**Background**

A maker of sports equipment sells to schools and clubs from a catalogue. A player who trains alone spends much of the session fetching balls. We want a basketball rebounding and passing machine: it stands under the hoop, gathers the shots and passes the balls back to the player. A coach or caretaker sets it up and puts it away without tools.

**Goals**

- Catch made shots, and misses that fall up to 0.8 m to either side of the hoop's centre or 0.9 m in front of it.
- Count made shots separately and show the count to a standing player.
- Pass at chest height, about 1.2 m, to players 4 to 6.75 m away.
- Serve a fan of 180 degrees, and turn from one end to the other within 5 s.
- Make a pass every 2.5 s, with up to four balls in play.

**Constraints**

- Hoop: 3,048 mm high, 457 mm inside. The backboard is 1,800 mm wide, its lower edge is 2,900 mm up and its face is 375 mm behind the hoop's centre.
- Ball: size 7, 238 mm across, 0.6 kg.
- The machine rolls out from under the hoop without being taken apart. For storage it passes a door 0.8 m wide and 2.1 m high.
- Mass: 110 kg at most.
- It stands a sideways push of 100 N, 1.5 m up, without tipping.
- Supply: 230 V, 350 W, through a detachable lead to IEC 60320.
- An emergency stop within a standing person's reach. Fingers can't touch driven parts.
- Indoor use on a level hall floor.
- Volume: 1,000 a year.
- Cost to make: 2,200 euros at most.

**Design reasoning**

**What a pass asks for**

The ball leaves 0.7 m up, at 32 degrees. To arrive 1.2 m high at 6.75 m it needs about 9 m/s, and at 4 m about 7.4 m/s. That is ½ × 0.6 × 9² = 24 J for the far pass and 16 J for the near one. A pass every 2.5 s is little average power, but it has to come in a burst.

**A spring arm, not spinning wheels**

Two driven wheels could squeeze the ball out. Even 250 mm wheels with a 200 mm gap make a launcher 700 mm across, and they keep spinning after a stop. A sprung arm stores the burst and fits a shell 336 mm wide, so I take the arm.

It is a 30 x 30 x 3 square tube in S355 with a folded steel paddle. One tension spring of 6.5 mm wire pulls its tail at 10.4 N/mm. At rest the spring is stretched 20 mm in the weakest setting (208 N) and 58 mm in the strongest (605 N). Cocking adds a little over 40 mm and stores some 18 to 36 J. I estimate 6.5 to 9.5 m/s at the ball.

The arm turns on a 12 mm hardened pin in two bronze bushes 17.5 mm long. The hook pulls to one side of them, so the nearer bush takes about 1,400 N of the spring's and the hook's pull, or 1,400 / (12 × 17.5) = 6.7 MPa.

**Cocking and letting go**

A crank of 75 mm throw carries a hook that catches a roller on the arm, draws it back and is lifted off by a fixed acetal wheel. The spring's torque on the arm peaks near 69 N m. At the roller's 231 mm that is 300 N square to the arm. The hook pulls at a slant, so I estimate 33 N m at the crank. The 200 W worm gearmotor gives 36 N m rated and 70 peak. Its worm holds the crank still without a brake.

**Distance by hand, direction by motor**

A motor could set the spring too, but it would have to hold close to 100 N m while the arm is cocked and would need its own driver. The cost aim decides against it. A hand lever with five notches does the job, with a helper spring that brings the effort to about 105 N at the grip.

Direction changes from pass to pass, so it gets a motor. A 20-tooth pinion walks round a fixed 80-tooth gear: 3.5 × 4 = 14 N m, at 40 degrees a second. If the launcher is taken as 40 kg at a radius of 0.25 m, reaching that speed in 0.2 s takes about 9 N m. The gear is held by a friction clutch, 2 × 0.32 × 1,300 N × 29 mm = 24 N m, so a player's shove slips it and spares the teeth.

Two 6006 bearings sit 52 mm apart. A 100 N push on top of the turning part, 1.18 m above them, loads each with about 2,300 N, against a static rating of about 8 kN.

**From the shot to the holder**

The feeder's outlet ring and the ramp's inlet ring both lie on the swivel axis, so the ball drops from the fixed part into the turning part at any aim. Below the inlet, 10 mm rods form the ramp. Sheet chutes would hide a stuck ball and weigh more. The rear rods bend into a bowl of 265 mm radius, so that two balls roll off together.

A rocking gate lets one ball through per turn of a small crank. Three waiting balls on the rear horn's 195 mm need 18 N × 0.195 m = 3.5 N m. The 2.5 N m motor gives about 7 through its 26 mm crank and the gate's 75 mm lever. Crank and link stand in line when the gate is shut, so no ball can push it open.

**A wide net that passes a door**

A rigid net frame would be 2.7 m wide and pass no door. Hanging the net from the backboard would depend on each hall's fittings. Instead four telescopic poles spread from a hub on a post and lean in slotted guide plates. The rear poles rise in front of the board's face, and the net's rear edge is clipped about 2,790 mm high, below the board.

With a 30 N pull at the tip, the front pole's lower tube, 26 x 1.7 in S355, sees 30 N × 2.67 m = 80 N m at the guide. That is 108 MPa, and its own weight adds about 20. The 22 x 1.2 upper tube sees 117 MPa where it leaves the lower one.

Pushing the poles in and lowering the hub by 130 mm slackens the net. For a door, the poles come off their pins and stand on pegs, and the counter basket is turned to the rear and lowered by 1 m.

**Counting only what goes in**

A small basket under the hoop narrows to a throat 300 mm inside. A made shot drops through it, and a photoelectric sensor outside the bore sees the ball. The display stands 1,050 mm up.

**Making a thousand a year**

Frames are sawn and bent tube, rolled rod and laser-cut plate, welded in jigs. Most are S235; poles, masts, bows and launch arm are S355. This needs jigs but no dies, which suits the volume and the cost aim. The bearing holes of the arm and the gate are reamed after welding, so that they line up.

The shell and the display's case are moulded. The shell is two mirrored halves in PC-ABS with a 3.5 mm wall. Its screw pockets and openings come out of the tool finished, with draft, and the tool opens across the seam. Motors, bearings, casters, gas springs, supply and net are bought.

**Power and leads**

Mains enters low at the rear and rises with the counter's and the stop button's leads through the hollow swivel shaft to a 24 V, 350 W supply, which gives double for 5 s. End stops at 108 degrees each way keep the leads from winding up, so no slip ring is needed. The stop button, 1,100 mm up on the frame's left leg, drops the relay that feeds the motors.

**Putting it together, and getting back in**

Base and launcher are built apart. The launcher is lowered onto the shaft, then come clutch, pinion and angle sensor, springs and arm, ramp, and shell. The post and upright frame are bolted on next, then the pan under the leads, poles, feeder, counter and net. For service, twelve screws free both shell halves.

**Against the brief**

- Catching: met to the sides, not shown in front. The net reaches 0.95 m sideways at its narrow front corners, 1.2 m beside the hoop's centre and 1.1 m forward, less the ball's 0.12 m radius. The sides need 0.8 m. In front 1.0 m is left against 0.9, and a 30 N pull bends the poles in by nearly 0.1 m and takes up play in their slots, about 0.03 m more, so the front poles must be longer or the pull shown to be less.
- Counting and display: provided; the count, and reading it from 6.75 m, are to be tested.
- Passes at 4 to 6.75 m: to be tested, since the ball speeds are estimates. If the far one falls short, the arm has to be lighter.
- Fan: angle met, 210 degrees in use; 180 degrees takes 4.7 s, with 0.2 s each to start and stop. Staying within 5 s needs 25 of the motor's 27 rpm, to be measured; a slower one must be replaced.
- Rate: to be tested. At rated speeds release comes after about 0.8 s and the gate's turn takes 1.2 s, 2.0 s in all, but the ball starts slowly on its 5 degree slope and has to settle in the holder. If that overruns 2.5 s, the slope must be steeper.
- Four balls: met, the ramp holds four and the holder one. A full queue of very grippy or oversize balls may stall, and a hard bounce can hop out at the inlet as long as no mesh closes it. Both are to be tested; a stall would call for a reshaped bowl.
- Rolling out: met. The counter, 2,832 mm high, passes under the board's edge at 2,900 mm.
- Door: met without tools, 694 mm wide with the casters trailing and 2,040 mm high at the collar, with the net gathered in, against 800 and 2,100 mm.
- Mass: met by estimate, 96 kg against 110. Mesh, light grid and hand crank have to stay within the 14 kg left.
- Push: met. 96 × 9.81 × 0.294 / 1.5 = 185 N tips it, against 100 N.
- Hall floor: whether the nylon wheels mark it is to be tried; softer treads would cure that.
- Supply: 230 V met, through a C14 inlet; 350 W not shown yet. The supply's 350 W is its output, and short peaks could draw more from the mains, so the board caps all loads together at 12 A: 24 × 12 = 288 W, or 339 W from the mains if the supply is 85% efficient, but over 350 W below 82%. That has to be measured, and the cap set to suit. The crank motor gets what the others leave, at most its rated 11 A. That rules out its 70 N m peak. With 1.2 A for the swivel motor and about 0.5 A for display and controls it still has 10.3 A, or 36 × 10.3 / 11 = 34 N m against the 33 estimated, so whether it starts and cocks the strongest setting in time has to be tested. If not, the swivel must stand still meanwhile.
- Stop: met, 1,100 mm up. A cocked arm stays held by the worm, though, and can be let down only under power. To let the arm down without it, the worm's shaft still needs a push-in hand crank, idle while the motor runs and ratcheted to drive backward only, since forward it would fire the arm. Its way in through the shell has to be worked out.
- Fingers: missed. The guard covers the crank from above and behind, but the shell is open on top for the ball. No machine may ship until mesh, with a switched flap for freeing a stuck ball, closes in holder and ramp up to the outlet ring, and a light grid across the ball's way out, blind only to the leaving ball, stops crank and gate. The grid must stand so far out that both, and an arm already let go, are at rest before a hand gets there; their stopping times are still to be measured, and mesh and grid add cost and mass.
- Cost: not costed; parts, labour and moulds have to be priced against 2,200 euros before release. The hand-set distance, the hand-locked poles and the frames without dies serve it.

One more trade-off: the leads hang in a loop under the axis, 31 mm off the floor, where sills and feet would catch them. A pan folded from 2 mm sheet and screwed under the deck shields them. It lies 4 mm below the leads and 25 mm off the floor, so a 20 mm sill still passes beneath. The model still lacks the hand crank with its way in through the shell, the mesh with its switched flap, and the light grid.

design.py (build123d, millimetres) builds the pieces and their assembly, and ends with product, the parts list, where each made piece names the folder of its shop programs. Part 1 of 5:

FILE: design.py
"""Basketball rebounding and passing machine: a funnel net on a wheeled frame feeds a swivelling spring-arm launcher."""

from functools import cache
from math import acos, asin, atan2, cos, degrees, hypot, radians, sin, sqrt, tan

from build123d import *


# The origin lies on the floor under the swivel axis; the player stands toward -y. Pairs (y, z) are places seen from the side.
SIDES = (1, -1)
GAP = 0.05  # where two pieces touch along a line
PUSH_FIT, POT_FIT, RING_FIT = 0.09, 0.06, 0.01  # interference of pushed-on plastic parts, the potentiometer's rotor and the bearings' outer rings
CLEAR = {3: 3.4, 4: 4.5, 5: 5.5, 6: 6.6, 8: 9, 10: 11}  # clearance holes for metric screws
PITCH = {3: 0.5, 4: 0.7, 5: 0.8, 6: 1, 8: 1.25, 10: 1.5}
LOW = (Align.CENTER, Align.CENTER, Align.MIN)
HIGH = (Align.CENTER, Align.CENTER, Align.MAX)

# Stock: tubes are (outside, wall), square tubes (side, wall, corner radius)
BOX_18, BOX_25, BOX_30, BOX_32 = (18, 1.5, 2), (25, 2, 3), (30, 2, 3), (32, 3, 4)
ROD, ROD_STUB, ROD_BEND = 10, 35, 50
BUTT = ROD / 2 + GAP  # from the middle of a ring to the end of a rod that is welded square against it


def sind(angle):
    return sin(radians(angle))


def cosd(angle):
    return cos(radians(angle))


def polar(centre, radius, angle):
    return (centre[0] + radius * cosd(angle), centre[1] + radius * sind(angle))


def heading(a, b):
    return degrees(atan2(b[1] - a[1], b[0] - a[0]))


def apart(a, b):
    return hypot(b[0] - a[0], b[1] - a[1])


def crossing(a, reach_a, b, reach_b):
    """The place so far from a and from b, on the left of the way from a to b."""
    return polar(a, reach_a, heading(a, b) + degrees(acos((reach_a**2 + apart(a, b) ** 2 - reach_b**2) / (2 * reach_a * apart(a, b)))))


# Base
BOW_TUBE, BOW_Z, BOW_BEND = (26, 3), 120, 120
FRONT_BOW_X, FRONT_BOW_Y, FRONT_BOW_END = 316, 120, -180
REAR_BOW_X, REAR_BOW_Y, REAR_BOW_END = 295, 430, 720
BOW_TOP, BOW_BOTTOM = BOW_Z + BOW_TUBE[0] / 2, BOW_Z - BOW_TUBE[0] / 2
DECK_T, DECK_W, DECK_FRONT, DECK_REAR = 6, 124, -50, 670
DECK_TOP = BOW_TOP + DECK_T
RIB_X, RIB_H = 48, 38  # ribs under the deck
SHAFT_PLATE_Y, SHAFT_PLATE_Z = (-30, 40), 106  # between the ribs, it holds the swivel shaft's foot
CLIP_Y, CLIP_Z, CLIP_BORE, CLIP_REACH, CLIP_SHEET = (180, 245), 115, 10.6, 15, 0.8  # cable clips on both ribs
CORD_GRIP_AT, CORD_TAB, CORD_TAB_T = (67, 350, 117), (30, 30), 5  # a gland in a tab on the right rib takes a snag's pull off the inlet
# A pan guards the leads' loop under the shaft. Its end walls reach up between the ribs to flanges under the deck; the leads come in over the rear wall's low wings
PAN_T, PAN_W, PAN_Y, PAN_Z, PAN_SIDE, PAN_WING, PAN_TAB, PAN_FLANGE = 2, 148, (-34, 148), 25, 77, 51, 40, 15
PAN_SCREWS = [(x, y) for x in (-30, 30) for y in (PAN_Y[0] - 8, PAN_Y[1] + 8)]
# The controller turns the launcher 105 degrees each way. Just past that, a lug under each skid meets a peg on the deck, so the leads can't be wound up
SWIVEL_STOP, SWIVEL_PEG_Y, SWIVEL_PEG, SWIVEL_LUG = 108, 50, (20, 28), (50, 22, 6)
CASTER_Y, WHEEL_D, WHEEL_W, CASTER_TRAIL, CASTER_STEM = -145, 75, 24, 22, 10
CASTER_BOSS = dict(steps=[(26, 12)])
FRAME_SPACER = dict(steps=[(14, BOW_TUBE[0]), (24, 16)], bores=[(6.8, 16), (8, BOW_TUBE[0])])  # its shank fills a hole through the rear bow
CASTER_PAD, CASTER_PAD_T, CASTER_SCREWS = 60, 8, [(x, y) for x in (-22.5, 22.5) for y in (-22.5, 22.5)]
CASTER_H, RIGID_CASTER_H, CASTER_PLATE_T = BOW_BOTTOM - 12, BOW_BOTTOM - CASTER_PAD_T, 4
INLET_X, INLET_Z, INLET_CUTOUT, INLET_T = 195, 112, (28, 48), 5  # cut-out of an IEC 60320 C14 inlet module

# Upright frame
FRAME_Y, FOOT_T = 595, 10
CROSS_Z, CROSS_L, FRAME_BOLT_X = DECK_TOP + FOOT_T, 630, 25
CROSS_TOP = CROSS_Z + BOX_30[0]
BOLT_SLEEVE, BOLT_SLEEVE_HOLE = (14, 2.5), 14.1  # they keep the bolts from crushing the cross tube and the launch arm's crossbar
CROSS_BOLT_X = [side * x for x in (FRAME_BOLT_X, REAR_BOW_X) for side in SIDES]
ARCH_X, ARCH_Z, ARCH_BEND = 268, 1668, 90
ARCH_TOP, ARCH_OUT, ARCH_IN = ARCH_Z + 15, ARCH_X + 15, ARCH_X - 15
ARCH_GUSSET = (22, 50, 8)  # in the corner at each foot
GUIDE_Z, GUIDE_T, GUIDE_FRONT, GUIDE_REAR, GUIDE_IN, GUIDE_SLOT = 1343, 5, 372, 700, 200, (44, 26.6)
BAR_Z = GUIDE_Z - BOX_25[0] / 2
CENTRE_ARM, CENTRE_ARM_H, CENTRE_ARM_Y = (30, 2, 3), 50, (335, 612)
CENTRE_ARM_Z = GUIDE_Z - BOX_25[0] - CENTRE_ARM_H
POST_Y, POST_TOP, CAP_L, CAP_BOLT_Z = 660, 1091, 50, 1066
STRUT_SLOPE, STRUT_Z = 35, 1075
STRUT_L = (CENTRE_ARM_Z - STRUT_Z) / sind(STRUT_SLOPE)
HANDLE_T, GRIP_D, GRIP_L, GRIP_AT = 6, 12, 70, (188, 50)
HOOK_D, HOOK_HOLE, HOOK_BEND, HOOK_OUT, HOOK_UP, CORD_HOOK_Z = 8, 8.1, 12, 50, 45, (1022, 425)
MAST_X, MAST_TUBE, MAST_BEND, MAST_FOOT, MAST_SEAM = 167, (20, 1.5), 70, 1645, 110
SOCKET_TUBE, SOCKET_L, SOCKET_PIN = (25, 2.3), 60, 15
# The emergency stop stands on the arch's left leg at hand height, outside the launcher's sweep, and faces the court
STOP_AT, STOP_BOX, STOP_BOX_WALL, STOP_HOLE, STOP_BRACKET_T, STOP_SCREWS = (-320, 1100), (64, 64, 46), 3, 22.3, 4, [(-22, -22), (22, 22)]
# Between sessions the poles are pushed in and the hub is let down: the net goes slack, and the machine rolls out from under the hoop, 2.8 m high and 1.4 m wide.
MAST_STOW, STOW_PEG, STOW_PEG_X = 1000, (14, 40), [side * x for x in (176, 214) for side in SIDES]
MAST_Y = FRAME_Y + 15 + SOCKET_TUBE[0] / 2

# Sliding hub
SLEEVE, LINER_L, LINER_PLAY = (35, 2, 3), 30, 0.4  # a plastic liner in each end runs on the post
GLIDE_Z, GLIDE_L, WELD_NUT = (500, 615), 18, (14, 6.5)  # two screws take up the play that the post's size leaves
GLIDE_NUT_H = 4  # an ISO 4035 nut locks each as it is set
SLEEVE_Z, SLEEVE_TOP, HUB_T, HUB_TRAVEL = 450, 868, 6, 130
POST_HEEL = 17  # from the post's middle to the rear edge of its foot, which the lowered hub's handle passes
HUB_BAR_D, HUB_BAR_L, HUB_BAR_Z = 14, 100, 843
CLEVIS_T, CLEVIS_OUT, CLEVIS_W, CLEVIS_H, CLEVIS_CORNER, CLEVIS_PIN, PIVOT_HOLE = 4, 35, 28, 40, 12, 26, 8.2
PIVOT_Z = SLEEVE_TOP + HUB_T + CLEVIS_PIN
LOCK_Z, LOCK_HOLE, LOCK_REACH, LOCK_TIP = 700, 10.2, 45, 4
LOCK_RING, LOCK_GROOVE = (7, 2), 2.5  # an O-ring behind the far wall keeps the pin from walking out
LOCK_PIN = dict(steps=[(10, LOCK_TIP), (LOCK_RING[0], LOCK_GROOVE), (10, LOCK_REACH - LOCK_TIP - LOCK_GROOVE), (14, 14), (36, 4), (12, 88)], chamfer=1)
GAS_X, GAS_TOP, GAS_FOOT, GAS_BODY, GAS_EYE = 55, 560, 190, 225, 6
SLEEVE_BOSS = dict(steps=[(14, GAS_X - GAS_EYE / 2 - SLEEVE[0] / 2)], bores=[(5, GAS_X - GAS_EYE / 2 - SLEEVE[0] / 2 - 18), (6, 18)])
POST_BOSS = dict(steps=[(14, GAS_X - GAS_EYE / 2 - 12.5)], bores=[(5, GAS_X - GAS_EYE / 2 - 12.5 - 18), (6, 18)])
LOOP_TUBE, LOOP_X, LOOP_Z, LOOP_BEND = (16, 1.5), 160, (287, 425, 462), 60

# Poles: foot on the hub, lean from upright, bearing from +x, length of the lower tube
POLE_TUBE, UPPER_TUBE, UPPER_L, POLE_HEEL = (26, 1.7), (22, 1.2), 1760, 14
FRONT_POLE = dict(foot=(98, POST_Y + 12), lean=34, bearing=-60, length=1695, button=210, hook=(-0.55, 0.75, 0))
REAR_POLE = dict(foot=(42, POST_Y), lean=26, bearing=-2.5, length=1605, button=330, hook=(-0.6, -0.7, -0.2))
POLES = [(pole, side) for pole in (FRONT_POLE, REAR_POLE) for side in SIDES]
BUTTON_AT, BUTTON_HOLE = 40, 8  # the poles' locks
QUICK_PIN_D, QUICK_PIN_TIP, PIN_RING = 8, 6, (8.8, 1, 40)  # poles and masts are pinned; a split ring keeps each pin in: outside, wire, gap in degrees
POLE_TIP = dict(steps=[(UPPER_TUBE[0] - 2 * UPPER_TUBE[1] - 0.15, 14), (UPPER_TUBE[0], 4)], bores=[(6, 18)])  # glued into the tube
EYE_R, EYE_WIRE, EYE_RISE = 10.5, 5, 15
SNAP_HOOK, POLE_CLIP, SNAP_WIRE = (60, 9), (110, 14), 4  # length and end radius along the wire's middle

MESH, TWINE, NET_T, BINDING, NET_LAP, NET_LOOP = 65, 3, 3, 26, 0.4, 4
NET_EYELET_BARREL, NET_EYELET_BORE, THROAT_EYELETS = 8, 6.8, (0.08, 0.29, 0.5, 0.71, 0.92)  # the last: as shares of a straight edge
CLIP_ALONG, THROAT_FRONT, THROAT_REAR, THROAT_SAG = 2055, (135, 15, 2305), (160, 405, 2305), 115
FEEDER_Y, FEEDER_TOP, FEEDER_R, OUTLET_Z, OUTLET_R = 203, 1902, 192, 1660, 160
# Ribs: x, which half of the rings, upright ends at top and foot, and the radii of the two bends
FEEDER_RIBS = {"front": (70, -1, (16, 105), (20, 180)), "side": (140, 1, (100, 18), (140, 20)), "rear": (55, 1, (100, 18), (140, 20))}
# The arms are plates on edge that deepen toward the arch and hook over the angle: a ball's knock swings their root welds by about 40 MPa
FEEDER_ARM_T, FEEDER_ARM_TIP, FEEDER_ARM_ROOT, FEEDER_ARM_X, FEEDER_ARM_Y, FEEDER_TIE_D, FEEDER_TIE_Y = 8, 16, 42, 100, 114, 16, 400
FEEDER_ARM_Z = OUTLET_Z + BUTT + FEEDER_ARM_TIP / 2
ANGLE, ANGLE_L, ANGLE_BOLT_X = (35, 4), 280, (-120, -35, 35, 120)
ARCH_SLEEVE, ARCH_SLEEVE_HOLE = (10, 1.5), 10.1  # they keep these bolts from crushing the arch
COLLAR_T, COLLAR_H, COLLAR_SEAM = 2, 133, 0.1  # the seam in degrees
COLLAR_R, COLLAR_Z = FEEDER_R - COLLAR_T / 2, FEEDER_TOP + ROD / 2
EYELETS, EYELET_Z, EYELET_HOLE, EYELET_BARREL, EYELET_BORE, TIE_STRAP = 16, (28, 120), 11.5, 12, 10.8, (3.6, 1.2)
COUNTER_Y, COUNTER_TOP, COUNTER_R, COUNTER_LOW, COUNTER_LOW_R, COUNTER_RIBS = 313, 2827, 230, 2603, 155, 6
GUARD_T, GUARD_W, GUARD_D, GUARD_H, GUARD_CORNER, SHOT_SENSOR = 2, 100, 26, 66, 8, (84, 20, 50)  # both stand back outside the throat's bore

# Launcher frame
FLOOR_Z, FLOOR_T, FLOOR_X, FLOOR_FRONT, FLOOR_REAR = 190, 5, 92, -280, 160
FLOOR_TOP = FLOOR_Z + FLOOR_T
SKID_X, SKID_Y = 47.5, (-285, 150)
PLATE_X, PLATE_T, PLATE_LOW = 66, 4, 262
PLATE_OUT = PLATE_X + PLATE_T
STANCHION_Y, RAIL_Z, RAIL_Y = (-180, 100), 556, (-215, 185)
RAIL_OUT, STANCHION_L = PLATE_OUT + BOX_18[0], RAIL_Z - BOX_18[0] / 2 - FLOOR_TOP
NOTCH_Y, NOTCH_X, NOTCH_Z = 296, 98, (322, 565)
CHEEK_T, CHEEK_BOLT_Y, RAIL_SLEEVE, RAIL_SLEEVE_HOLE = 4, (-45, 165), (12, 3), 12.1
# The ramp drops over the rails with room on both sides. Slotted shims, picked to suit the two weldments, fill it at each bolt, so the cheeks aren't drawn in
CHEEK_SHIM = (18, 2)
CHEEK_X = RAIL_OUT + CHEEK_SHIM[1]
# The crank guard: its wall's outer face, its top, the tab that stands in the notch plate, and its screws from that face
CRANK_GUARD_X, CRANK_GUARD_TOP, CRANK_GUARD_TAB, TAPPING_PILOT = 16, NOTCH_Z[1] + GUARD_T, (350, 370), 3.4
CRANK_GUARD_W, CRANK_GUARD_SCREWS = RAIL_OUT - 1 - CRANK_GUARD_X, [(CRANK_GUARD_X - RAIL_OUT + BOX_18[0] / 2, y) for y in (135, 178)]
CRANK_GUARD_NOTCH = (-24, 123)  # the corner of its top that makes room for the guide wheel and its buffer
UPRIGHT_IN, UPRIGHT_TOP = 28, 412
BRACE_Y, BRACE_Z = (-258, -167), (316, 372)  # a tie takes the spring's pull from each upright into the side plate
ACCESS_D = 8  # a driver reaches through each side plate to the screws in the other

# Swivel drive
SHAFT_D, SHAFT_BORE, SHAFT_FOOT, SHAFT_Z, SEAT_D, POT_SEAT, RING_NUT_THREAD = 36, 18, 105, 165, 30, 22, (25, 1.5, 12)  # the thread: diameter, pitch and length
BEARING_6006, BEARING_6000, BEARING_608 = (30, 55, 13, 42.5), (10, 26, 8, 15.1), (8, 22, 7, 12.5)
UPPER_BEARING_Z, GEAR_Z, GEAR_W = 217, 236, 12
MODULE, GEAR_TEETH, PINION_TEETH, BACKLASH = 1.5, 80, 20, 0.1
PINION_Y = -MODULE * (GEAR_TEETH + PINION_TEETH) / 2
SWIVEL_SHAFT = dict(steps=[(SHAFT_D, SHAFT_Z - SHAFT_FOOT), (SEAT_D, 65), (SEAT_D - 0.05, 22), (RING_NUT_THREAD[0], 16), (POT_SEAT, 20)], bores=[(SHAFT_BORE, 183)])
SHAFT_TOP = SHAFT_FOOT + SWIVEL_SHAFT["bores"][0][1]
POT_FLAT, POT_FLAT_L = 10.2, 15  # from the axis; it clocks the potentiometer's rotor
BEARING_GAP = UPPER_BEARING_Z - SHAFT_Z - BEARING_6006[2]
BEARING_SEAT = (BEARING_6006[1] - RING_FIT, BEARING_6006[2])
HOUSING = dict(steps=[(67, FLOOR_TOP - SHAFT_Z), (98, 8), (67, 27)], bores=[BEARING_SEAT, (50, BEARING_GAP), BEARING_SEAT], chamfer=0.8)
HOUSING_BOLTS = [(x, y) for x in (-22, 22) for y in (-35, 35)]
BEARING_SPACER = dict(steps=[(36, BEARING_GAP)], bores=[(SEAT_D + 0.2, BEARING_GAP)], chamfer=0.3)
GEAR_BLANK = dict(steps=[(MODULE * (GEAR_TEETH + 2), GEAR_W)], bores=[(SEAT_D + 0.02, GEAR_W)])
PINION_BLANK = dict(steps=[(MODULE * (PINION_TEETH + 2), GEAR_W), (22, 12)], bores=[(8, GEAR_W + 12)])
# The gear is gripped between two lined plates whose tabs lie in the shaft's keyway. The ring nut, a turn and a half past finger-tight, presses three disc springs
# in series by 2.25 mm, to 1.3 kN, so a shove over 24 N m slips. Each lining can wear 0.6 mm before that falls to the drive's 14 N m
CLUTCH_D, CLUTCH_T, LINING, CLUTCH_SHIM = 72, 3, (46, 70, 1.5), (30, 42, 1.5)
DISC_SPRING, DISC_SPRINGS = (25.4, 50, 1.25, 2.1), 3  # DIN 2093 C 50: bore, outside, sheet, and its height as pressed from 2.85
CLUTCH_Z = (GEAR_Z - LINING[2] - CLUTCH_T, GEAR_Z + GEAR_W + LINING[2])
CLUTCH_TOP = CLUTCH_Z[1] + CLUTCH_T
KEYWAY_W, KEYWAY_DEPTH, KEYWAY_Z = 8, 2.2, 227  # the last: where it ends
REFERENCE_AT, REFERENCE_LOBE = (42, -18), 6
PILLAR_AT, PILLAR_L, BRACKET_T, POT_R, POT_SCREW_X = [(-24, 66), (24, 66)], 75, 3, 25, 31
BRACKET_Z = FLOOR_TOP + PILLAR_L
SMALL_BOX, SMALL_SCREWS, SMALL_SHAFT_D = (58, 40, 36, 18), [(x, y) for x in (-10, 30) for y in (-14, 14)], 8  # 5840 worm gearmotor
PINION_SHAFT_L, FEED_SHAFT_L = 27, 15

# Launch arm
ARM_PIVOT, ARM_LEAN, ARM_TUBE, ARM_L, ARM_STRIKE, ARM_TAIL_Z, ARM_SWING = (-245, 390), 32, (30, 3, 4), 281, 280, 312, 35
ARM_HUB, ARM_HUB_HOLE, ARM_SEAT = dict(steps=[(22, 50)], bores=[(15, 50)], chamfer=1), 22.1, 16  # the bushes' seat is reamed after welding
ARM_BUSH = dict(steps=[(ARM_SEAT + 0.06, 15), (22, 2.5)], bores=[(12.1, 17.5)], chamfer=0.4)  # its bore closes by 0.05 as it is pressed in
# The hub's room between the two bushes is packed with lithium grease before the pin goes in, and feeds both
PIN_D, PIN_END_PLAY, CLIP_GROOVE = 12, 1.2, {8: 1.05, 9: 1.15}
PADDLE_T, PADDLE_W, PADDLE_FACE, PADDLE_LIP, PADDLE_FOLD, PADDLE_BEND, PADDLE_CORNER = 3, 56, 41, 22, 80, 9, 10
BUMPER_D, BUMPER_L, BUMPER_THREAD = 30, 30, 11
CROSSBAR_Y, CROSSBAR_Z = ARM_PIVOT[0] - 15 - BUMPER_L - 15, ARM_TAIL_Z - 15
TAIL_EYE, TAIL_LUG_T, SPRING_EYE = (-264, 283), 8, 12
ROLLER_ALONG, ROLLER_BACK = 230, 25
GRAB_X, GRAB_T, GRAB_SEAT = 34, 8, BEARING_6000[1] + 0.03
ROLLER_BOSS = dict(steps=[(20, 46), (12, 3.5)], bores=[(6.8, 27.5), (8, 22)])

# Crank and hook
CRANK_AT, CRANK_R, CRANK_HOME, CRANK_X, CRANK_T, CRANK_BORE, CRANK_BOSS = (195, 375), 75, 225, 50, 12, 25, 25  # at home the hook lies under the balls' way
CRANK_KEY, CRANK_KEYWAY, MOTOR_SHAFT_D, MOTOR_SHAFT_THREAD = (8, 7, 12, 4), CRANK_BORE / 2 + 3.3, 30, 19  # DIN 6885
CRANK_PIN = polar(CRANK_AT, CRANK_R, CRANK_HOME)
CRANK_SPACER = dict(steps=[(14, CRANK_X - GRAB_X - GRAB_T)], bores=[(10.2, CRANK_X - GRAB_X - GRAB_T)], chamfer=0.3)
MOTOR_BOLTS = [(CRANK_AT[0] + y, CRANK_AT[1] + z) for y in (-32, 32) for z in (-32, 32)]
CRANK_TIP, BLOCK_SENSOR, SENSOR_SCREWS = 14, (26, 18, 13), (9, 20)
HOME_SENSOR = polar(CRANK_AT, CRANK_R + CRANK_TIP + 2, CRANK_HOME)
GRAB_W, HOOK_REACH, HOOK_TIP, HOOK_THROAT, HOOK_W, HOOK_UNDERCUT, HOOK_POINT = 24, 303, 60, -22, 20, 4, 5
GUIDE_WHEEL_R, FIXED_WHEEL, GUIDE_PIVOT, GUIDE_ARM_L, GUIDE_ARM_X, LEVER_T, LEVER_BORE = 18, (41, 473), (18, 533), 92, 53.8, 6, 10.05
GUIDE_WHEEL = dict(steps=[(2 * GUIDE_WHEEL_R, 12), (44, 3)], bores=[(10.1, 15)])
WHEEL_X = GRAB_X + GRAB_T + 0.5 - 12
GRAB_ANGLE = heading(CRANK_PIN, FIXED_WHEEL) - degrees(asin((GUIDE_WHEEL_R + GRAB_W / 2 + 0.02) / apart(CRANK_PIN, FIXED_WHEEL)))
GUIDE_RISE = GRAB_W / 2 + GUIDE_WHEEL_R + 0.02 - apart(CRANK_PIN, GUIDE_PIVOT) * sind(GRAB_ANGLE - heading(CRANK_PIN, GUIDE_PIVOT))
GUIDE_ANGLE = GRAB_ANGLE - 180 + degrees(asin(GUIDE_RISE / GUIDE_ARM_L))
SPRUNG_WHEEL = polar(GUIDE_PIVOT, GUIDE_ARM_L, GUIDE_ANGLE)
GUIDE_PEG_AT, GUIDE_ANCHOR = 56, (66, 392)
GUIDE_PEG = polar(GUIDE_PIVOT, GUIDE_PEG_AT, GUIDE_ANGLE)
# The leaving roller flicks the hook up with 0.8 to 1.3 J. A buffer catches the steel guide arm as it lies level, and gives 3 mm under 460 N
GUIDE_ARM_R, BUFFER, BUFFER_LUG = 12, (16, 20), (41, 24, 5)
BUFFER_AT = (GUIDE_ARM_X + LEVER_T / 2, GUIDE_PIVOT[0] + 85, GUIDE_PIVOT[1] + GUIDE_ARM_R + BUFFER[1])


def stud(spigot, shoulder, journal):
    """A shouldered pivot stud with a groove for a DIN 6799 clip."""
    return dict(steps=[(8, spigot), (16, shoulder), (9.95, journal), (8, CLIP_GROOVE[8]), (9.95, 2)], chamfer=0.4)


WHEEL_STUD = stud(PLATE_T, PLATE_X - WHEEL_X - 15.2, 15.4)
SHORT_WHEEL_STUD = stud(LEVER_T, GUIDE_ARM_X - WHEEL_X - 15.2, 15.4)
LEVER_STUD = stud(PLATE_T, 6, LEVER_T + 0.4)
LINK_STUD = stud(LEVER_T, 1.5, LEVER_T + 0.4)


def pin(span):
    """A 12 mm pin that reaches through span and takes a DIN 6799 clip at each end."""
    return dict(steps=[(PIN_D, 3), (9, CLIP_GROOVE[9]), (PIN_D, span), (9, CLIP_GROOVE[9]), (PIN_D, 3)])


# Tensioner
TENSION_PIVOT, TENSION_EYE, TENSION_T, LUG_T, LUG_PLAY = (100, 320), (85, 419), 10, 8, 0.5  # so high, the throw spring stays 40 mm clear of the leads in every notch
LUG_HOLE = PIN_D + 0.3  # drilled before welding; a pin of the jig holds the two in line
KNUCKLE_TUBE, KNUCKLE_Y, KNUCKLE_Z = (26, 3.8), 128, (347, 400)
LEVER_D, LEVER_FOOT, LEVER_TOP, LEVER_END, LEVER_PIN_D = 18, 336, 488, 450, 4
BLADE_T, BLADE_H, BLADE_ROOT, LEVER_GRIP = 5, 25, (80, 48), (80, 34, 18)  # the root: length and height
# Five notches, each from its right edge to the next tooth. A tooth hangs lower on its right side, so it leads the blade into its notch
NOTCH_EDGES, NOTCH_END, NOTCH_TURN, TOOTH_W, TOOTH_DROP, TENSION_SWING, LEVER_SWING = (3, -7, -18.5, -31.5, -46), -60, 6, 4, (7, 4.5), 27, 24.5
# The helper spring's arm grows as the lever is pressed down: it gives 10 N m in the first notch and 15 in the last, which takes about 105 N at the grip
HELPER_PEG, HELPER_PEG_D, HELPER_ANCHOR, HELPER_PEG_L, HELPER_ANCHOR_L = (102, 410), 10, (143, 222), 40, 30
ARM_PIN_SPAN, HINGE_PIN_SPAN = 2 * (UPRIGHT_IN + 30) + PIN_END_PLAY, TENSION_T + 2 * (LUG_PLAY + LUG_T) + PIN_END_PLAY
ARM_PIN, HINGE_PIN = pin(ARM_PIN_SPAN), pin(HINGE_PIN_SPAN)

# Balls and ramp. The rear rails are a bowl, so that the second and third ball roll off together; the ramp holds four and the holder one
BALL_D, RAIL_X, INLET_RING_R, RAMP_TOP, RUN_OUT, RUN_OUT_Y, BACK_STOP_L = 238, 85, 200, 1377, 5, -80, 40
SEAT = sqrt((BALL_D / 2 + ROD / 2) ** 2 - RAIL_X**2)  # from a ball's centre down to the line of two rails
BALL_RUN, BALL_STACK, RAIL_FALL, KNEE_R, BOWL_R = 44, 121, -56, 180, 265
BALL_1 = polar(polar(ARM_PIVOT, ARM_STRIKE, 90 - ARM_LEAN), ARM_TUBE[0] / 2 + PADDLE_T + BALL_D / 2 + GAP, 180 - ARM_LEAN)
BALL_2 = (122, 788)
BALL_3 = polar(BALL_2, BALL_D + GAP, BALL_RUN)
BALL_4 = polar(BALL_3, BALL_D + GAP, BALL_STACK)
ROLL_R = 255  # of an arc that takes the second ball over the rails' ends into the holder
ROLL_AT = crossing(BALL_2, ROLL_R, BALL_1, ROLL_R)
ROLL_ON = (heading(ROLL_AT, BALL_1) - heading(ROLL_AT, BALL_2)) % 360
HOOP_Y, HOOP_R, HOLDER_X, HOLDER_LIP, HOLDER_SLOPE, HOLDER_END, HOLDER_KNEE = 80, 138, 122, -335, 18, -120, (-150, 632)
LIP_W, LIP_T, LIP_Z, LIP_ARCH, BOW_DIP = 190, 3, (607, 628), 570, 7  # the band on the holder's front: its foot and its shoulders
SIDE_RAIL_KNEE, TIE_AT, TIE_DEPTH = (335, 925), 50, 48  # the tie's place: the bowl's slope there
BALL_WAY, FRONT_RAIL_SLOPE, FRONT_RAIL_STUB, FRONT_RAIL_BENDS = 125, 32, 14, (20, 210, 60, 20)  # the way: from the second and third ball's centres to the front rails
DISPLAY_AT, DISPLAY, DISPLAY_WALL, DISPLAY_SCREWS = (65, 12, 1050), (240, 138, 22), 2.5, [(x, y) for x in (-20, 100) for y in (-30, 30)]
DISPLAY_TUBE, DISPLAY_PLATE_T, CABLE_HOLE = (22, 1.5), 3, 18  # the display's lead passes with its plug on
BRACKET_X, BRACKET_H, BRACKET_EAR, BRACKET_CORNER, KNOB_AT = (-127, 110), 86, 25, 8, (-10, 16)  # the plate's left end is folded forward, for a thumb screw
PANEL, LENS, PANEL_THREAD = (211, 127, 8), (234, 132, 2), 6  # the touch glass is bonded to the panel and lies flush with the case's rim
DISPLAY_ARM_X, DISPLAY_ARM_FOOT = HOOP_R + ROD / 2 + DISPLAY_TUBE[0] / 2 + GAP, (190, 672)
DISPLAY_CABLE_AT = (DISPLAY_ARM_X - DISPLAY_AT[0], 0)  # the display's back, plate and cable

# Feed crank and gate. Crank and link stand in line when the gate is shut, so that no ball can push it open
FEED_AT, FEED_R, FEED_TAIL, FEED_BOSS, FEED_CRANK_T, FEED_FACE = (70, 520), 26, 46, 14, 10, -54.5  # the last: x of the faces that carry the link's studs
GATE_AT, GATE_T, GATE_W, GATE_BOSS, GATE_LEVER_L, LINK_L, LINK_BUSH = (108, 647), 8, 18, 16, 75, 134, (10, 14, 6)
FRONT_HORN = ((29, 664), polar(BALL_2, BALL_D / 2 + GATE_W / 2 + 0.2, 206))  # each horn's middle and tip
REAR_HORN = ((225, 657), (301, 678))
GATE_TUBE, GATE_SEAT, GATE_PLAY = (20, 3.5), (14, 18), 1  # the bushes' seats are reamed after welding; the play is at each end, and the cheeks are welded against a spacer bar
GATE_BUSH, GATE_BUSH_FIT = (12.15, 20, 15, 1), 0.05  # bore, flange, length and the flange's thickness; its bore closes by the fit as it is pressed in
GATE_HUB_L, GATE_PIN_SPAN = 2 * (CHEEK_X - GATE_PLAY - GATE_BUSH[3]), 2 * (CHEEK_X + CHEEK_T) + PIN_END_PLAY
GATE_PIN = pin(GATE_PIN_SPAN)
LINK_TOP, LINK_X = crossing(FEED_AT, LINK_L + FEED_R, GATE_AT, GATE_LEVER_L), FEED_FACE + LINK_STUD["steps"][1][1] + 0.2
FEED_HOME = heading(FEED_AT, LINK_TOP)
LINK_FOOT, FEED_SENSOR = polar(FEED_AT, FEED_R, FEED_HOME), polar(FEED_AT, FEED_TAIL + 2, FEED_HOME + 180)
GATE_ROCK = (heading(GATE_AT, crossing(FEED_AT, LINK_L - FEED_R, GATE_AT, GATE_LEVER_L)) - heading(GATE_AT, LINK_TOP)) % 360
# The ready lever lies along the holder, so that the ball keeps it down as it rolls back
READY_L, READY_R, READY_X, SWITCH, SWITCH_SCREWS = 100, 10, -PLATE_X + 6.2, (30, 40, 16.5), [(-9, -36), (9, -18)]
READY_TIP = polar(polar(BALL_1, sqrt((BALL_D / 2) ** 2 - (READY_X + LEVER_T) ** 2) + READY_R + GAP, -90 - HOLDER_SLOPE), READY_R, 180 - HOLDER_SLOPE)
READY_PIVOT = polar(READY_TIP, READY_L, -HOLDER_SLOPE)
# The plunger stands near the pivot, where a ball gives 8 N, and 4 N when it has rolled back. The tail balances the lever; a stop in its eye ends both ways:
# down just under a size 5 ball and 2 mm before the plunger bottoms, up well clear of the free plunger
READY_PRESS, READY_TAIL, READY_TAIL_R, READY_EYE, READY_STOP, READY_SWING = 40, 45, 28, 16, (10, 18), (-2, 5.5)
READY_STOP_AT, READY_SEAT = polar(READY_PIVOT, READY_TAIL, -HOLDER_SLOPE - sum(READY_SWING) / 2), polar(READY_PIVOT, READY_PRESS, 180 - HOLDER_SLOPE)
PLUNGER, PLUNGER_TRAVEL = (5, 20), (-3.3, 2.2)
READY_SWITCH = (READY_SEAT[0], READY_SEAT[1] - (READY_R + PLUNGER[0] / 2 * sind(HOLDER_SLOPE)) / cosd(HOLDER_SLOPE) - GAP)

# Springs: wire, outside, how far stretched as fitted
THROW_SPRING, HELPER_SPRING, GUIDE_SPRING = (6.5, 42, 20), (4, 28, 50), (1, 8, 20)
THROW_PITCH = 7.1  # wound open, so it has no initial tension: 10.4 N/mm, 210 to 610 N at rest. The others are close wound; the helper's initial tension is 95 N
HOOK_WRAP, THROW_HOOK_WRAP = 220, 195  # degrees of a spring's hook; the throw spring's stand open far enough to pass over the plates of its eyes
GUIDE_SPRING_X, HELPER_SPRING_X = 48.8, -33
PEG_D, PEG_NECK, PEG_NECKS = 5, 0.64, {5: (2.8, 3), 10: (4.2, 4)}  # DIN 1469 pins: the neck as a share of the diameter; by diameter, its width and its middle from the tip

# Electrics
SUPPLY, SUPPLY_AT, SUPPLY_SCREWS = (215, 115, 30), (-29, 378), [(y, z) for y in (-75, 75) for z in (-25, 25)]
BOARD, BOARD_CORNER, BOARD_AT, BOARD_HOLE, STANDOFF_D, STANDOFF_L = (160, 100, 1.6), 3, (-25, 372), 3.2, 4.2, 12
BOARD_HOLES = [(x, y) for x in (-75, 0, 75) for y in (-45, 45)]
PLUGS = {"supply": (60, -36), "stop": (27, -3), "launch": (64, 34), "feed": (27, -40), "swivel": (11, -40), "counter": (-11, -42), "reference": (-24, -42), "angle": (-37, -42),
         "gate": (-50, -42), "ready": (-62, -42), "crank": (-12, 42), "display": (-28, 42), "lamp": (-44, 42)}  # on the board
LUG_SHEET, LUG_BARREL = 0.8, (18, 0, 2.4)  # an earth lug: its sheet, and where its wire enters
EARTH_AT, BASE_EARTH_AT, FRAME_EARTH_AT, GROMMET_AT, GROMMET_D, GLAND_THREAD = (-80, -152), (30, 530), (42, -22), (0, 306), 24, (16, 1.5)
COUPLING_D, COUPLING_Z, COUPLING_TIE_Z = 10, (1510, 1440), 1468  # the counter's lead parts here; the socket is tied to the arch
MAINS_D, SENSOR_CABLE_D, MAST_CABLE_X, ARCH_CABLE_AT, MAST_TIE_Z, ARCH_TIE_Z = 6.5, 4, 154, (250.5, 579), (1900, 2200, 2500), (500, 900, 1200)

# Shell: the facets of its right half, each through three points
SHELL_WALL, SHELL_EDGE, SHELL_X, SHELL_DRAFT = 3.5, 12, 168, 1.5
NOSE, NOSE_EDGE, NOSE_CHEEK = (0, -400, 375), (90, -377, 375), (137, -295, 375)
FACETS = {
    "nose": (NOSE, NOSE_EDGE, (0, -382, 560)),
    "chin": (NOSE, NOSE_EDGE, (0, -352, 185)),
    "brow": ((0, -383, 556), (88, -361, 542), (0, -345, 582)),
    "cheek": (NOSE_EDGE, NOSE_CHEEK, (130, -285, 540)),
    "jaw": (NOSE_EDGE, NOSE_CHEEK, (110, -288, 187)),
    "temple": ((120, -305, 540), (134, -270, 540), (95, -290, 578)),
    "fore side": (NOSE_CHEEK, (SHELL_X, -170, 375), (SHELL_X, -150, 540)),
    "fore skirt": ((134, -285, 310), (SHELL_X, -160, 318), (118, -270, 187)),
    "side": ((SHELL_X, 0, 300), (SHELL_X, 100, 300), (SHELL_X, 0, 400)),
    "skirt": ((SHELL_X, 0, 318), (SHELL_X, 100, 318), (140, 0, 187)),
    "fore shoulder": ((140, -250, 545), (SHELL_X, -20, 580), (105, -120, 610)),
    "shoulder": ((SHELL_X, 0, 584), (SHELL_X, 265, 602), (125, 265, 646)),
    "fore top": ((0, -330, 580), (0, 50, 642), (100, 50, 636)),
    "top": ((0, 50, 642), (0, 300, 655), (100, 50, 636)),
    # The rear and the underside
    "rear corner": ((SHELL_X, 262, 400), (SHELL_X, 262, 500), (115, 315, 400)),
    "rear": ((0, 320, 400), (0, 320, 500), (115, 315, 400)),
    "tail": ((0, 320, 325), (115, 315, 325), (0, 205, 183)),
    "tail corner": ((SHELL_X, 262, 326), (118, 312, 330), (140, 152, 185)),
    "bottom": ((0, 0, 181), (0, 100, 181), (140, 0, 185)),
}
SIDE_PANEL, PANEL_DEPTH = [(-160, 356), (330, 358), (330, 566), (40, 548), (-160, 506)], 8
SKIRT_PANEL, SKIRT_DEPTH = [(-275, 150), (95, 150), (125, 282), (-225, 290)], 7
# Openings for the ball, the skids and the notch plate: half width, middle, size in y and z, and how much each size grows toward the seam
SHELL_OPENINGS = [(98, (-12.5, 630), (585, 140), (10, 0)), (64, (-61, 179.5), (462, 19), (7, 0)), (86, (315, 437), (50, 230), (0, 9))]
WINDOW, WINDOW_T = [(0, 474), (70, 474), (84, 505), (76, 540), (0, 540)], 2  # outline in x and z
NOSE_SCREWS, SEAM_BOSS = [(-384, 438), (-353, 232)], SHELL_WALL
SEAM_EARS, EAR = [((320, 605), 0), ((262, 254), -39)], (10, 13, 8)  # at the rear the halves are screwed through ears: place and heading; reach and both radii
EAR_SCREWS = [polar(at, EAR[0], turn) for at, turn in SEAM_EARS]
SHORT_STUD, LONG_STUD = dict(steps=[(12, 18)], bores=[(5, 18)]), dict(steps=[(12, 40)], bores=[(4.2, 24), (5, 16)])
SHELL_SCREWS = [(-198, RAIL_Z, RAIL_OUT, 18), (115, 608, CHEEK_X + CHEEK_T, 18), (ARM_PIVOT[0], 268, UPRIGHT_IN + 30, 40),
    (150, 212, PLATE_OUT, 40)]  # y, z, stud's foot and length
POCKET_D = 13


# Features that many pieces share


def across(x, at=(0, 0), turn=0):
    """Places a flat piece upright: its x along y, its y along z, its underside at x."""
    return Plane.YZ.location * Pos(*at, x) * Rot(0, 0, turn)


def toward(point, z_dir, x_dir=None):
    return Plane(Vector(point), x_dir=x_dir, z_dir=z_dir).location


def mirrored(point, side):
    point = Vector(point)
    return Vector(side * point.X, point.Y, point.Z)


def box_section(side, wall, corner, height=None):
    with BuildSketch() as section:
        RectangleRounded(side, height or side, corner)
        RectangleRounded(side - 2 * wall, (height or side) - 2 * wall, max(corner - wall, 0.1), mode=Mode.SUBTRACT)
    return section.sketch


def round_section(d, wall=0):
    with BuildSketch() as section:
        Circle(d / 2)
        if wall:
            Circle(d / 2 - wall, mode=Mode.SUBTRACT)
    return section.sketch


def outline(*corners, arc=0):
    """A face through corners (x, y), or (x, y, radius) where they are rounded; an arc of that radius may close it."""
    with BuildSketch() as flat:
        with BuildLine():
            Polyline(*[corner[:2] for corner in corners], close=not arc)
            if arc:
                RadiusArc(corners[-1][:2], corners[0][:2], arc)
        make_face()
        for x, y, *radius in corners:
            if radius:
                fillet(flat.vertices().sort_by_distance((x, y, 0))[0], radius[0])
    return flat.sketch if flat.face().normal_at().Z > 0 else Sketch([-flat.face()])


def link(length, root, tip):
    """The outline of a lever along x: two round ends and their tangents."""
    angle = degrees(acos((root - tip) / length))
    with BuildSketch() as flat:
        with BuildLine():
            for way in SIDES:
                Line(polar((0, 0), root, way * angle), polar((length, 0), tip, way * angle))
            ThreePointArc(polar((0, 0), root, angle), (-root, 0), polar((0, 0), root, -angle))
            ThreePointArc(polar((length, 0), tip, angle), (length + tip, 0), polar((length, 0), tip, -angle))
        make_face()
    return flat.sketch if flat.face().normal_at().Z > 0 else Sketch([-flat.face()])


def holes(d, *places):
    """Round holes in the open sketch."""
    with Locations(*places):
        Circle(d / 2, mode=Mode.SUBTRACT)


def cross_holes(d, *places, axis="x", length=80):
    """Holes right through the open part, along x or y."""
    with Locations(*places):
        Cylinder(d / 2, length, rotation=(0, 90, 0) if axis == "x" else (90, 0, 0), mode=Mode.SUBTRACT)


def contour(steps, chamfer, inward=1):
    """Points (radius, z) along turned steps (diameter, length), with both ends and the larger shoulders chamfered."""
    points, z = [], 0
    for k, (d, length) in enumerate(steps):
        broken = [length > 2 * chamfer and (j in (-1, len(steps)) or inward * (d - steps[j][0]) > 4.5) for j in (k - 1, k + 1)]
        points += [(d / 2 - inward * chamfer, z), (d / 2, z + chamfer)] if broken[0] else [(d / 2, z)]
        z += length
        points += [(d / 2, z - chamfer), (d / 2 - inward * chamfer, z)] if broken[1] else [(d / 2, z)]
    return points


def turned(steps, bores=(), chamfer=0.5):
    """Revolves steps and bores about z, from z = 0, into the open part."""
    inside = contour(bores, chamfer, -1)[::-1] if bores else [(0, sum(length for _, length in steps)), (0, 0)]
    revolve(Plane.XZ * outline(*contour(steps, chamfer), *inside), Axis.Z)


def each_bend(radii, points):
    """One radius for all corners of a path, or one for each."""
    return radii if isinstance(radii, tuple) else [radii] * (len(points) - 2)


def bent(section, points, radii):
    """Sweeps a section along straight runs between points, with bends at the corners, into the open part."""
    points = [Vector(point) for point in points]
    runs = [(b - a).normalized() for a, b in zip(points, points[1:])]
    edges, start = [], points[0]
    for corner, before, after, radius in zip(points[1:], runs, runs[1:], each_bend(radii, points)):
        leg = radius * tan(radians(before.get_angle(after)) / 2)
        edges += [Edge.make_line(start, corner - before * leg), Edge.make_tangent_arc(corner - before * leg, before, start := corner + after * leg)]
    path = Wire([*edges, Edge.make_line(start, points[-1])])
    sweep(Plane(points[0], x_dir=runs[0].cross(runs[1]), z_dir=runs[0]) * section, path)


def chord(radius, x):
    return sqrt(radius**2 - x**2)


def meet(a, angle_a, b, angle_b):
    """Where two lines in the side view cross."""
    return polar(a, ((b[0] - a[0]) * sind(angle_b) - (b[1] - a[1]) * cosd(angle_b)) / sind(angle_b - angle_a), angle_a)


def channel(width, height, t, depth):
    """Extrudes a U of sheet, open upward and bent at a radius of one thickness, into the open part."""
    x = width / 2
    section = outline((-x, height), (-x, 0, 2 * t), (x, 0, 2 * t), (x, height), (x - t, height), (x - t, t, t), (t - x, t, t), (t - x, height))
    extrude(Plane.XZ * section, amount=depth / 2, both=True)


def gear_section(teeth):
    """An involute spur gear of 20 degrees, with a tooth on +x."""
    pitch = MODULE * teeth / 2
    base, tip, root = pitch * cosd(20), pitch + MODULE, pitch - 1.25 * MODULE
    involute = lambda r: degrees(tan(acos(base / r)) - acos(base / r))
    half = lambda r: 90 / teeth - degrees(BACKLASH / 2 / pitch) + involute(pitch) - involute(max(r, base))
    radii = [max(root, base) + (tip - max(root, base)) * (k / 4) ** 1.5 for k in range(5)]
    with BuildSketch() as gear:
        with BuildLine():
            for middle in (360 * k / teeth for k in range(teeth)):
                for way in SIDES:
                    Spline(*[polar((0, 0), r, middle + way * half(r)) for r in radii])
                    if root < base:
                        Line(*[polar((0, 0), r, middle + way * half(r)) for r in (root, base)])
                ThreePointArc(*[polar((0, 0), tip, middle + way * half(tip)) for way in (-1, 0, 1)])
                ThreePointArc(*[polar((0, 0), root, middle + turn) for turn in (half(root), 180 / teeth, 360 / teeth - half(root))])
        make_face()
    return gear.sketch


# Base


def bow_path(x, y, end):
    return [(x, end - y, 0), (x, 0, 0), (-x, 0, 0), (-x, end - y, 0)]


FRONT_BOW_PATH, REAR_BOW_PATH = bow_path(FRONT_BOW_X, FRONT_BOW_Y, FRONT_BOW_END), bow_path(REAR_BOW_X, REAR_BOW_Y, REAR_BOW_END)


def make_front_bow():
    with BuildPart() as bow:
        bent(round_section(*BOW_TUBE), FRONT_BOW_PATH, BOW_BEND)
        with Locations(*[(side * FRONT_BOW_X, CASTER_Y - FRONT_BOW_Y) for side in SIDES]):
            Cylinder(CLEAR[CASTER_STEM] / 2, BOW_TUBE[0], align=HIGH, mode=Mode.SUBTRACT)  # room for the tap behind each caster boss
    return bow.part


def make_rear_bow():
    with BuildPart() as bow:
        bent(round_section(*BOW_TUBE), REAR_BOW_PATH, BOW_BEND)
        with Locations(*[(side * REAR_BOW_X, FRAME_Y - REAR_BOW_Y) for side in SIDES]):
            Hole(BOLT_SLEEVE_HOLE / 2)
    return bow.part


def make_deck():
    with BuildPart() as deck:
        with BuildSketch():
            with Locations((0, (DECK_FRONT + DECK_REAR) / 2)):
                RectangleRounded(DECK_W, DECK_REAR - DECK_FRONT, 25)
            holes(SHAFT_D + 0.2, (0, 0))
            holes(CLEAR[8], *[(side * FRAME_BOLT_X, FRAME_Y) for side in SIDES])
            holes(5, BASE_EARTH_AT)
            holes(4, *PAN_SCREWS)
            holes(SWIVEL_PEG[0] + 0.2, (0, SWIVEL_PEG_Y))
            with Locations((0, (FRONT_BOW_Y + REAR_BOW_Y) / 2)):
                SlotOverall(220, 56, rotation=90, mode=Mode.SUBTRACT)
        extrude(amount=DECK_T)
    return deck.part


@cache
def make_deck_rib():
    front, rear, low = DECK_FRONT + 15, DECK_REAR - 15, BOW_TOP - RIB_H
    with BuildPart() as rib:
        with BuildSketch():
            add(outline((front, BOW_TOP), (front, BOW_BOTTOM, 6), (front + 50, low, 20), (rear - 150, low, 20), (rear, BOW_Z, 6), (rear, BOW_TOP)))
            with Locations((FRONT_BOW_Y, BOW_TOP), (REAR_BOW_Y, BOW_TOP)):
                SlotCenterToCenter(BOW_TUBE[0], BOW_TUBE[0] + 0.2, rotation=90, mode=Mode.SUBTRACT)
            holes(4, *[(y, CLIP_Z) for y in CLIP_Y])
        extrude(amount=DECK_T)
    return rib.part


def make_shaft_plate():
    with BuildPart() as plate:
        with BuildSketch():
            with Locations((0, sum(SHAFT_PLATE_Y) / 2)):
                RectangleRounded(2 * RIB_X - DECK_T, SHAFT_PLATE_Y[1] - SHAFT_PLATE_Y[0], 3)
            holes(SHAFT_D + 0.2, (0, 0))
        extrude(amount=DECK_T)
    return plate.part


def make_swivel_peg():
    return round_bar(*SWIVEL_PEG)


def make_cord_tab():
    """It stands in the corner between rib and deck; its origin lies on the gland's axis."""
    (width, height), left, top = CORD_TAB, RIB_X + DECK_T / 2 - CORD_GRIP_AT[0], BOW_TOP - CORD_GRIP_AT[2]
    with BuildPart() as tab:
        with BuildSketch():
            add(outline((left, top), (left, top - height), (left + width, top - height, 8), (left + width, top, 8)))
            holes(GLAND_THREAD[0], (0, 0))
        extrude(amount=CORD_TAB_T)
    return tab.part


def make_lead_pan():
    """Folded from one sheet, with its corners cut out; its origin lies under its middle."""
    t, end, top, wing = PAN_T, (PAN_Y[1] - PAN_Y[0]) / 2, BOW_TOP - PAN_Z, PAN_W / 2 - 2.5 * PAN_T
    half = [(end - t, t, t), (end - t, top, 2 * t), (end + PAN_FLANGE, top), (end + PAN_FLANGE, top - t), (end, top - t, t), (end, 0, 2 * t)]
    with BuildPart() as strip:
        extrude(Plane.YZ * outline(*half, *[(-y, *rest) for y, *rest in half[::-1]]), amount=wing, both=True)
        extrude(Plane.XZ * outline((-wing, 0), (wing, 0), (wing, PAN_WING, 6), (PAN_TAB, PAN_WING, 6), (PAN_TAB, top), (-PAN_TAB, top), (-PAN_TAB, PAN_WING, 6),
            (-wing, PAN_WING, 6)), amount=2 * end, both=True, mode=Mode.INTERSECT)
        with Locations(*[(x, y - sum(PAN_Y) / 2) for x, y in PAN_SCREWS]):
            Hole(CLEAR[4] / 2)
    with BuildPart() as pan:
        channel(PAN_W, PAN_SIDE, t, 2 * end - 5 * t)
        fillet(pan.edges().filter_by(Axis.X).group_by(Axis.Z)[-1], 8)
        add(strip.part)
    return pan.part


@cache
def make_caster_boss():
    with BuildPart() as boss:
        turned(**CASTER_BOSS)
        Hole(CASTER_STEM / 2)
    return boss.part


@cache
def make_caster_pad():
    with BuildPart() as pad:
        with BuildSketch():
            RectangleRounded(CASTER_PAD, CASTER_PAD, 6)
            holes(6, *CASTER_SCREWS)
        extrude(amount=CASTER_PAD_T)
    return pad.part


@cache
def make_frame_spacer():
    with BuildPart() as spacer:
        turned(**FRAME_SPACER)
    return spacer.part


def make_swivel_shaft():
    with BuildPart() as shaft:
        turned(**SWIVEL_SHAFT)
        with BuildSketch(Plane.YZ.offset(SEAT_D / 2 - KEYWAY_DEPTH)):
            with Locations((0, SHAFT_TOP - SHAFT_FOOT)):
                SlotOverall(2 * (SHAFT_TOP - KEYWAY_Z), KEYWAY_W, rotation=90)
        extrude(amount=KEYWAY_DEPTH + 1, mode=Mode.SUBTRACT)
        with Locations((POT_FLAT, 0, SHAFT_TOP - SHAFT_FOOT)):
            Box(5, POT_SEAT, POT_FLAT_L, align=(Align.MIN, Align.CENTER, Align.MAX), mode=Mode.SUBTRACT)
    return shaft.part


# Upright frame


def square_tube(box, length):
    with BuildPart() as tube:
        extrude(box_section(*box), amount=length)
    return tube.part


def round_bar(d, length, wall=0):
    with BuildPart() as bar:
        extrude(round_section(d, wall), amount=length)
    return bar.part


def bent_rod(path, radius, d=ROD, wall=0):
    with BuildPart() as rod:
        bent(round_section(d, wall), path, radius)
    return rod.part


def ring(radius):
    """A rolled ring of rod; its ends are butt-welded."""
    with BuildPart() as hoop:
        Torus(radius, ROD / 2)
    return hoop.part

def make_cross_tube():
    with BuildPart() as tube:
        extrude(box_section(*BOX_30), amount=CROSS_L / 2, both=True)
        cross_holes(BOLT_SLEEVE_HOLE, *[(0, 0, x) for x in CROSS_BOLT_X])
    return tube.part


@cache
def make_bolt_sleeve():
    return round_bar(BOLT_SLEEVE[0], BOX_30[0], BOLT_SLEEVE[1])


@cache
def make_stow_peg():
    return round_bar(*STOW_PEG)


ARCH_PATH = [(ARCH_X, 0, CROSS_TOP - ARCH_Z), (ARCH_X, 0, 0), (-ARCH_X, 0, 0), (-ARCH_X, 0, CROSS_TOP - ARCH_Z)]


def make_arch():
    with BuildPart() as arch:
        bent(box_section(*BOX_30), ARCH_PATH, ARCH_BEND)
        with Locations(*[(x, 0) for x in ANGLE_BOLT_X]):
            Cylinder(ARCH_SLEEVE_HOLE / 2, 40, mode=Mode.SUBTRACT)
        cross_holes(HOOK_HOLE, *[(ARCH_X, 0, z - ARCH_Z) for z in CORD_HOOK_Z])
    return arch.part


@cache
def make_arch_sleeve():
    return round_bar(ARCH_SLEEVE[0], BOX_30[0], ARCH_SLEEVE[1])


def make_cross_bar():
    return square_tube(BOX_25, 2 * ARCH_IN)


@cache
def make_guide_rail():
    return square_tube(BOX_25, GUIDE_REAR - GUIDE_FRONT)


@cache
def make_guide_plate():
    """Each pole leans on the outer end of its slot."""
    out = ARCH_OUT + BOX_25[0]
    with BuildPart() as plate:
        with BuildSketch():
            add(outline((GUIDE_IN, GUIDE_FRONT - 10, 10), (out, GUIDE_FRONT, 6), (out, GUIDE_REAR, 6), (GUIDE_IN + 10, GUIDE_REAR - 8, 10), (GUIDE_IN + 10, FRAME_Y + 15.2, 4),
                        (ARCH_OUT + 0.2, FRAME_Y + 15.2), (ARCH_OUT + 0.2, FRAME_Y - 15.2), (ARCH_IN, FRAME_Y - 15.2, 4), (ARCH_IN, 505, 20), (GUIDE_IN, 470, 20)))
            for pole in (FRONT_POLE, REAR_POLE):
                reach = (GUIDE_Z + GUIDE_T - PIVOT_Z) * tan(radians(pole["lean"])) + POLE_TUBE[0] / 2 / cosd(pole["lean"]) + GAP
                with Locations(polar(pole["foot"], reach - GUIDE_SLOT[0] / 2, pole["bearing"])):
                    RectangleRounded(*GUIDE_SLOT, 6, rotation=pole["bearing"], mode=Mode.SUBTRACT)
        extrude(amount=GUIDE_T / 2, both=True)
    return plate.part


def make_centre_arm():
    with BuildPart() as arm:
        extrude(box_section(*CENTRE_ARM, CENTRE_ARM_H), amount=CENTRE_ARM_Y[1] - CENTRE_ARM_Y[0])
    return arm.part


def make_strut():
    with BuildPart() as strut:
        extrude(Plane.XY.offset(-30) * box_section(*BOX_25), amount=STRUT_L + 60)
        split(bisect_by=Plane.XY.rotated((0, -STRUT_SLOPE, 0)), keep=Keep.TOP)
        split(bisect_by=Plane.XY.offset(STRUT_L).rotated((0, 90 - STRUT_SLOPE, 0)), keep=Keep.BOTTOM)
    return strut.part


def make_strut_handle():
    seat = BOX_25[0] / 2
    with BuildPart() as handle:
        with BuildSketch():
            add(outline((25, seat), (55, seat), (55, 31, 5), (172, 31, 5), (172, seat), (204, seat), (204, 66, 12), (172, 66, 12), (165, 47, 5), (-50, 50, 12), (-66, 16, 4),
                (-46, 16, 4), (-38, 34, 4), (25, 34, 5)))
            holes(GRIP_D + 0.2, GRIP_AT)
        extrude(amount=HANDLE_T / 2, both=True)
    return handle.part


def make_strut_grip():
    return round_bar(GRIP_D, GRIP_L)


def make_post_cap():
    with BuildPart() as cap:
        extrude(box_section(*BOX_32), amount=CAP_L)
        cross_holes(CLEAR[8], (0, 0, CAP_BOLT_Z - POST_TOP + CAP_L))
    return cap.part


CORD_HOOK_PATH = [(-BOX_30[0], 0, 0), (HOOK_OUT, 0, 0), (HOOK_OUT, 0, HOOK_UP)]


@cache
def make_cord_hook():
    return bent_rod(CORD_HOOK_PATH, HOOK_BEND, HOOK_D)


@cache
def make_mast_socket():
    with BuildPart() as socket:
        extrude(round_section(*SOCKET_TUBE), amount=SOCKET_L)
        cross_holes(PIVOT_HOLE, (0, 0, SOCKET_PIN))
    return socket.part


def make_inlet_bracket():
    with BuildPart() as bracket:
        with BuildSketch():
            add(outline((-28, -34, 6), (54, -34, 6), (54, CROSS_TOP - INLET_Z - 6), (-28, CROSS_TOP - INLET_Z - 6)))
            RectangleRounded(*INLET_CUTOUT, 1, mode=Mode.SUBTRACT)
            holes(3, (-20, 0), (20, 0))
            holes(5, FRAME_EARTH_AT)
        extrude(amount=INLET_T)
    return bracket.part


@cache
def make_arch_gusset():
    """Its origin lies in the corner between leg and cross tube."""
    width, height, t = ARCH_GUSSET
    with BuildPart() as gusset:
        extrude(outline((4, 0), (width, 0), (width, height, 4), (0, height), (0, 4)), amount=t / 2, both=True)
    return gusset.part


def make_stop_bracket():
    """Its origin lies behind the button."""
    half, leg = STOP_BOX[0] / 2, -ARCH_OUT - STOP_AT[0]
    with BuildPart() as bracket:
        with BuildSketch():
            add(outline((leg, half), (-half, half, 6), (-half, -half, 6), (leg, -half)))
            holes(CLEAR[4], *STOP_SCREWS)
        extrude(amount=STOP_BRACKET_T)
    return bracket.part


# Centre post and hub


def make_post_foot():
    with BuildPart() as foot:
        with BuildSketch():
            add(outline((-45, -22, 12), (45, -22, 12), (45, 25, 12), (24, POST_Y - FRAME_Y + POST_HEEL, 8), (-24, POST_Y - FRAME_Y + POST_HEEL, 8), (-45, 25, 12)))
            holes(CLEAR[8], *[(side * FRAME_BOLT_X, 0) for side in SIDES])
        extrude(amount=FOOT_T)
    return foot.part


def make_centre_post():
    with BuildPart() as post:
        extrude(box_section(*BOX_25), amount=POST_TOP - CROSS_Z)
        cross_holes(CLEAR[8], (0, 0, CAP_BOLT_Z - CROSS_Z))
        cross_holes(LOCK_HOLE, (0, 0, LOCK_Z - CROSS_Z), (0, 0, LOCK_Z - HUB_TRAVEL - CROSS_Z))
    return post.part


@cache
def make_post_boss():
    with BuildPart() as boss:
        turned(**POST_BOSS)
    return boss.part


def make_hub_sleeve():
    with BuildPart() as sleeve:
        extrude(box_section(*SLEEVE), amount=SLEEVE_TOP - SLEEVE_Z)
        cross_holes(LOCK_HOLE, (0, 0, LOCK_Z - SLEEVE_Z))
        cross_holes(CLEAR[8], *[(SLEEVE[0] / 2, 0, z - SLEEVE_Z) for z in GLIDE_Z], length=10)
    return sleeve.part


@cache
def make_sleeve_boss():
    with BuildPart() as boss:
        turned(**SLEEVE_BOSS)
    return boss.part


def make_hub_plate():
    with BuildPart() as plate:
        with BuildSketch():
            with Locations((0, 6)):
                RectangleRounded(250, 60, 12)
            RectangleRounded(*[SLEEVE[0] - 2 * SLEEVE[1] + 0.4] * 2, 1, mode=Mode.SUBTRACT)
        extrude(amount=HUB_T)
    return plate.part


@cache
def make_hub_bar():
    return round_bar(HUB_BAR_D, HUB_BAR_L)


@cache
def make_clevis():
    with BuildPart() as clevis:
        channel(CLEVIS_OUT, CLEVIS_H, CLEVIS_T, CLEVIS_W)
        fillet(clevis.edges().filter_by(Axis.X).group_by(Axis.Z)[-1], CLEVIS_CORNER)
        cross_holes(PIVOT_HOLE, (0, 0, CLEVIS_PIN))
    return clevis.part


LOOP_PATH = [(side * x, 0, z - LOOP_Z[0]) for side in SIDES for x, z in ((GAP, LOOP_Z[0]), (LOOP_X, LOOP_Z[0]), (LOOP_X, LOOP_Z[1]),
    (30, LOOP_Z[2]))[::side]]  # its ends are butt-welded


def make_hub_handle():
    return bent_rod(LOOP_PATH, LOOP_BEND, *LOOP_TUBE)


def make_lock_pin():
    with BuildPart() as lock:
        turned(**LOCK_PIN)
    return lock.part


# Poles


def lower_pole(pole):
    with BuildPart() as tube:
        extrude(Plane.XY.offset(-POLE_HEEL) * round_section(*POLE_TUBE), amount=pole["length"] + POLE_HEEL)
        cross_holes(PIVOT_HOLE, (0, 0, 0), axis="y")
        cross_holes(BUTTON_HOLE, (15, 0, pole["length"] - pole["button"]), length=20)
    return tube.part


@cache
def make_front_pole():
    return lower_pole(FRONT_POLE)


@cache
def make_rear_pole():
    return lower_pole(REAR_POLE)
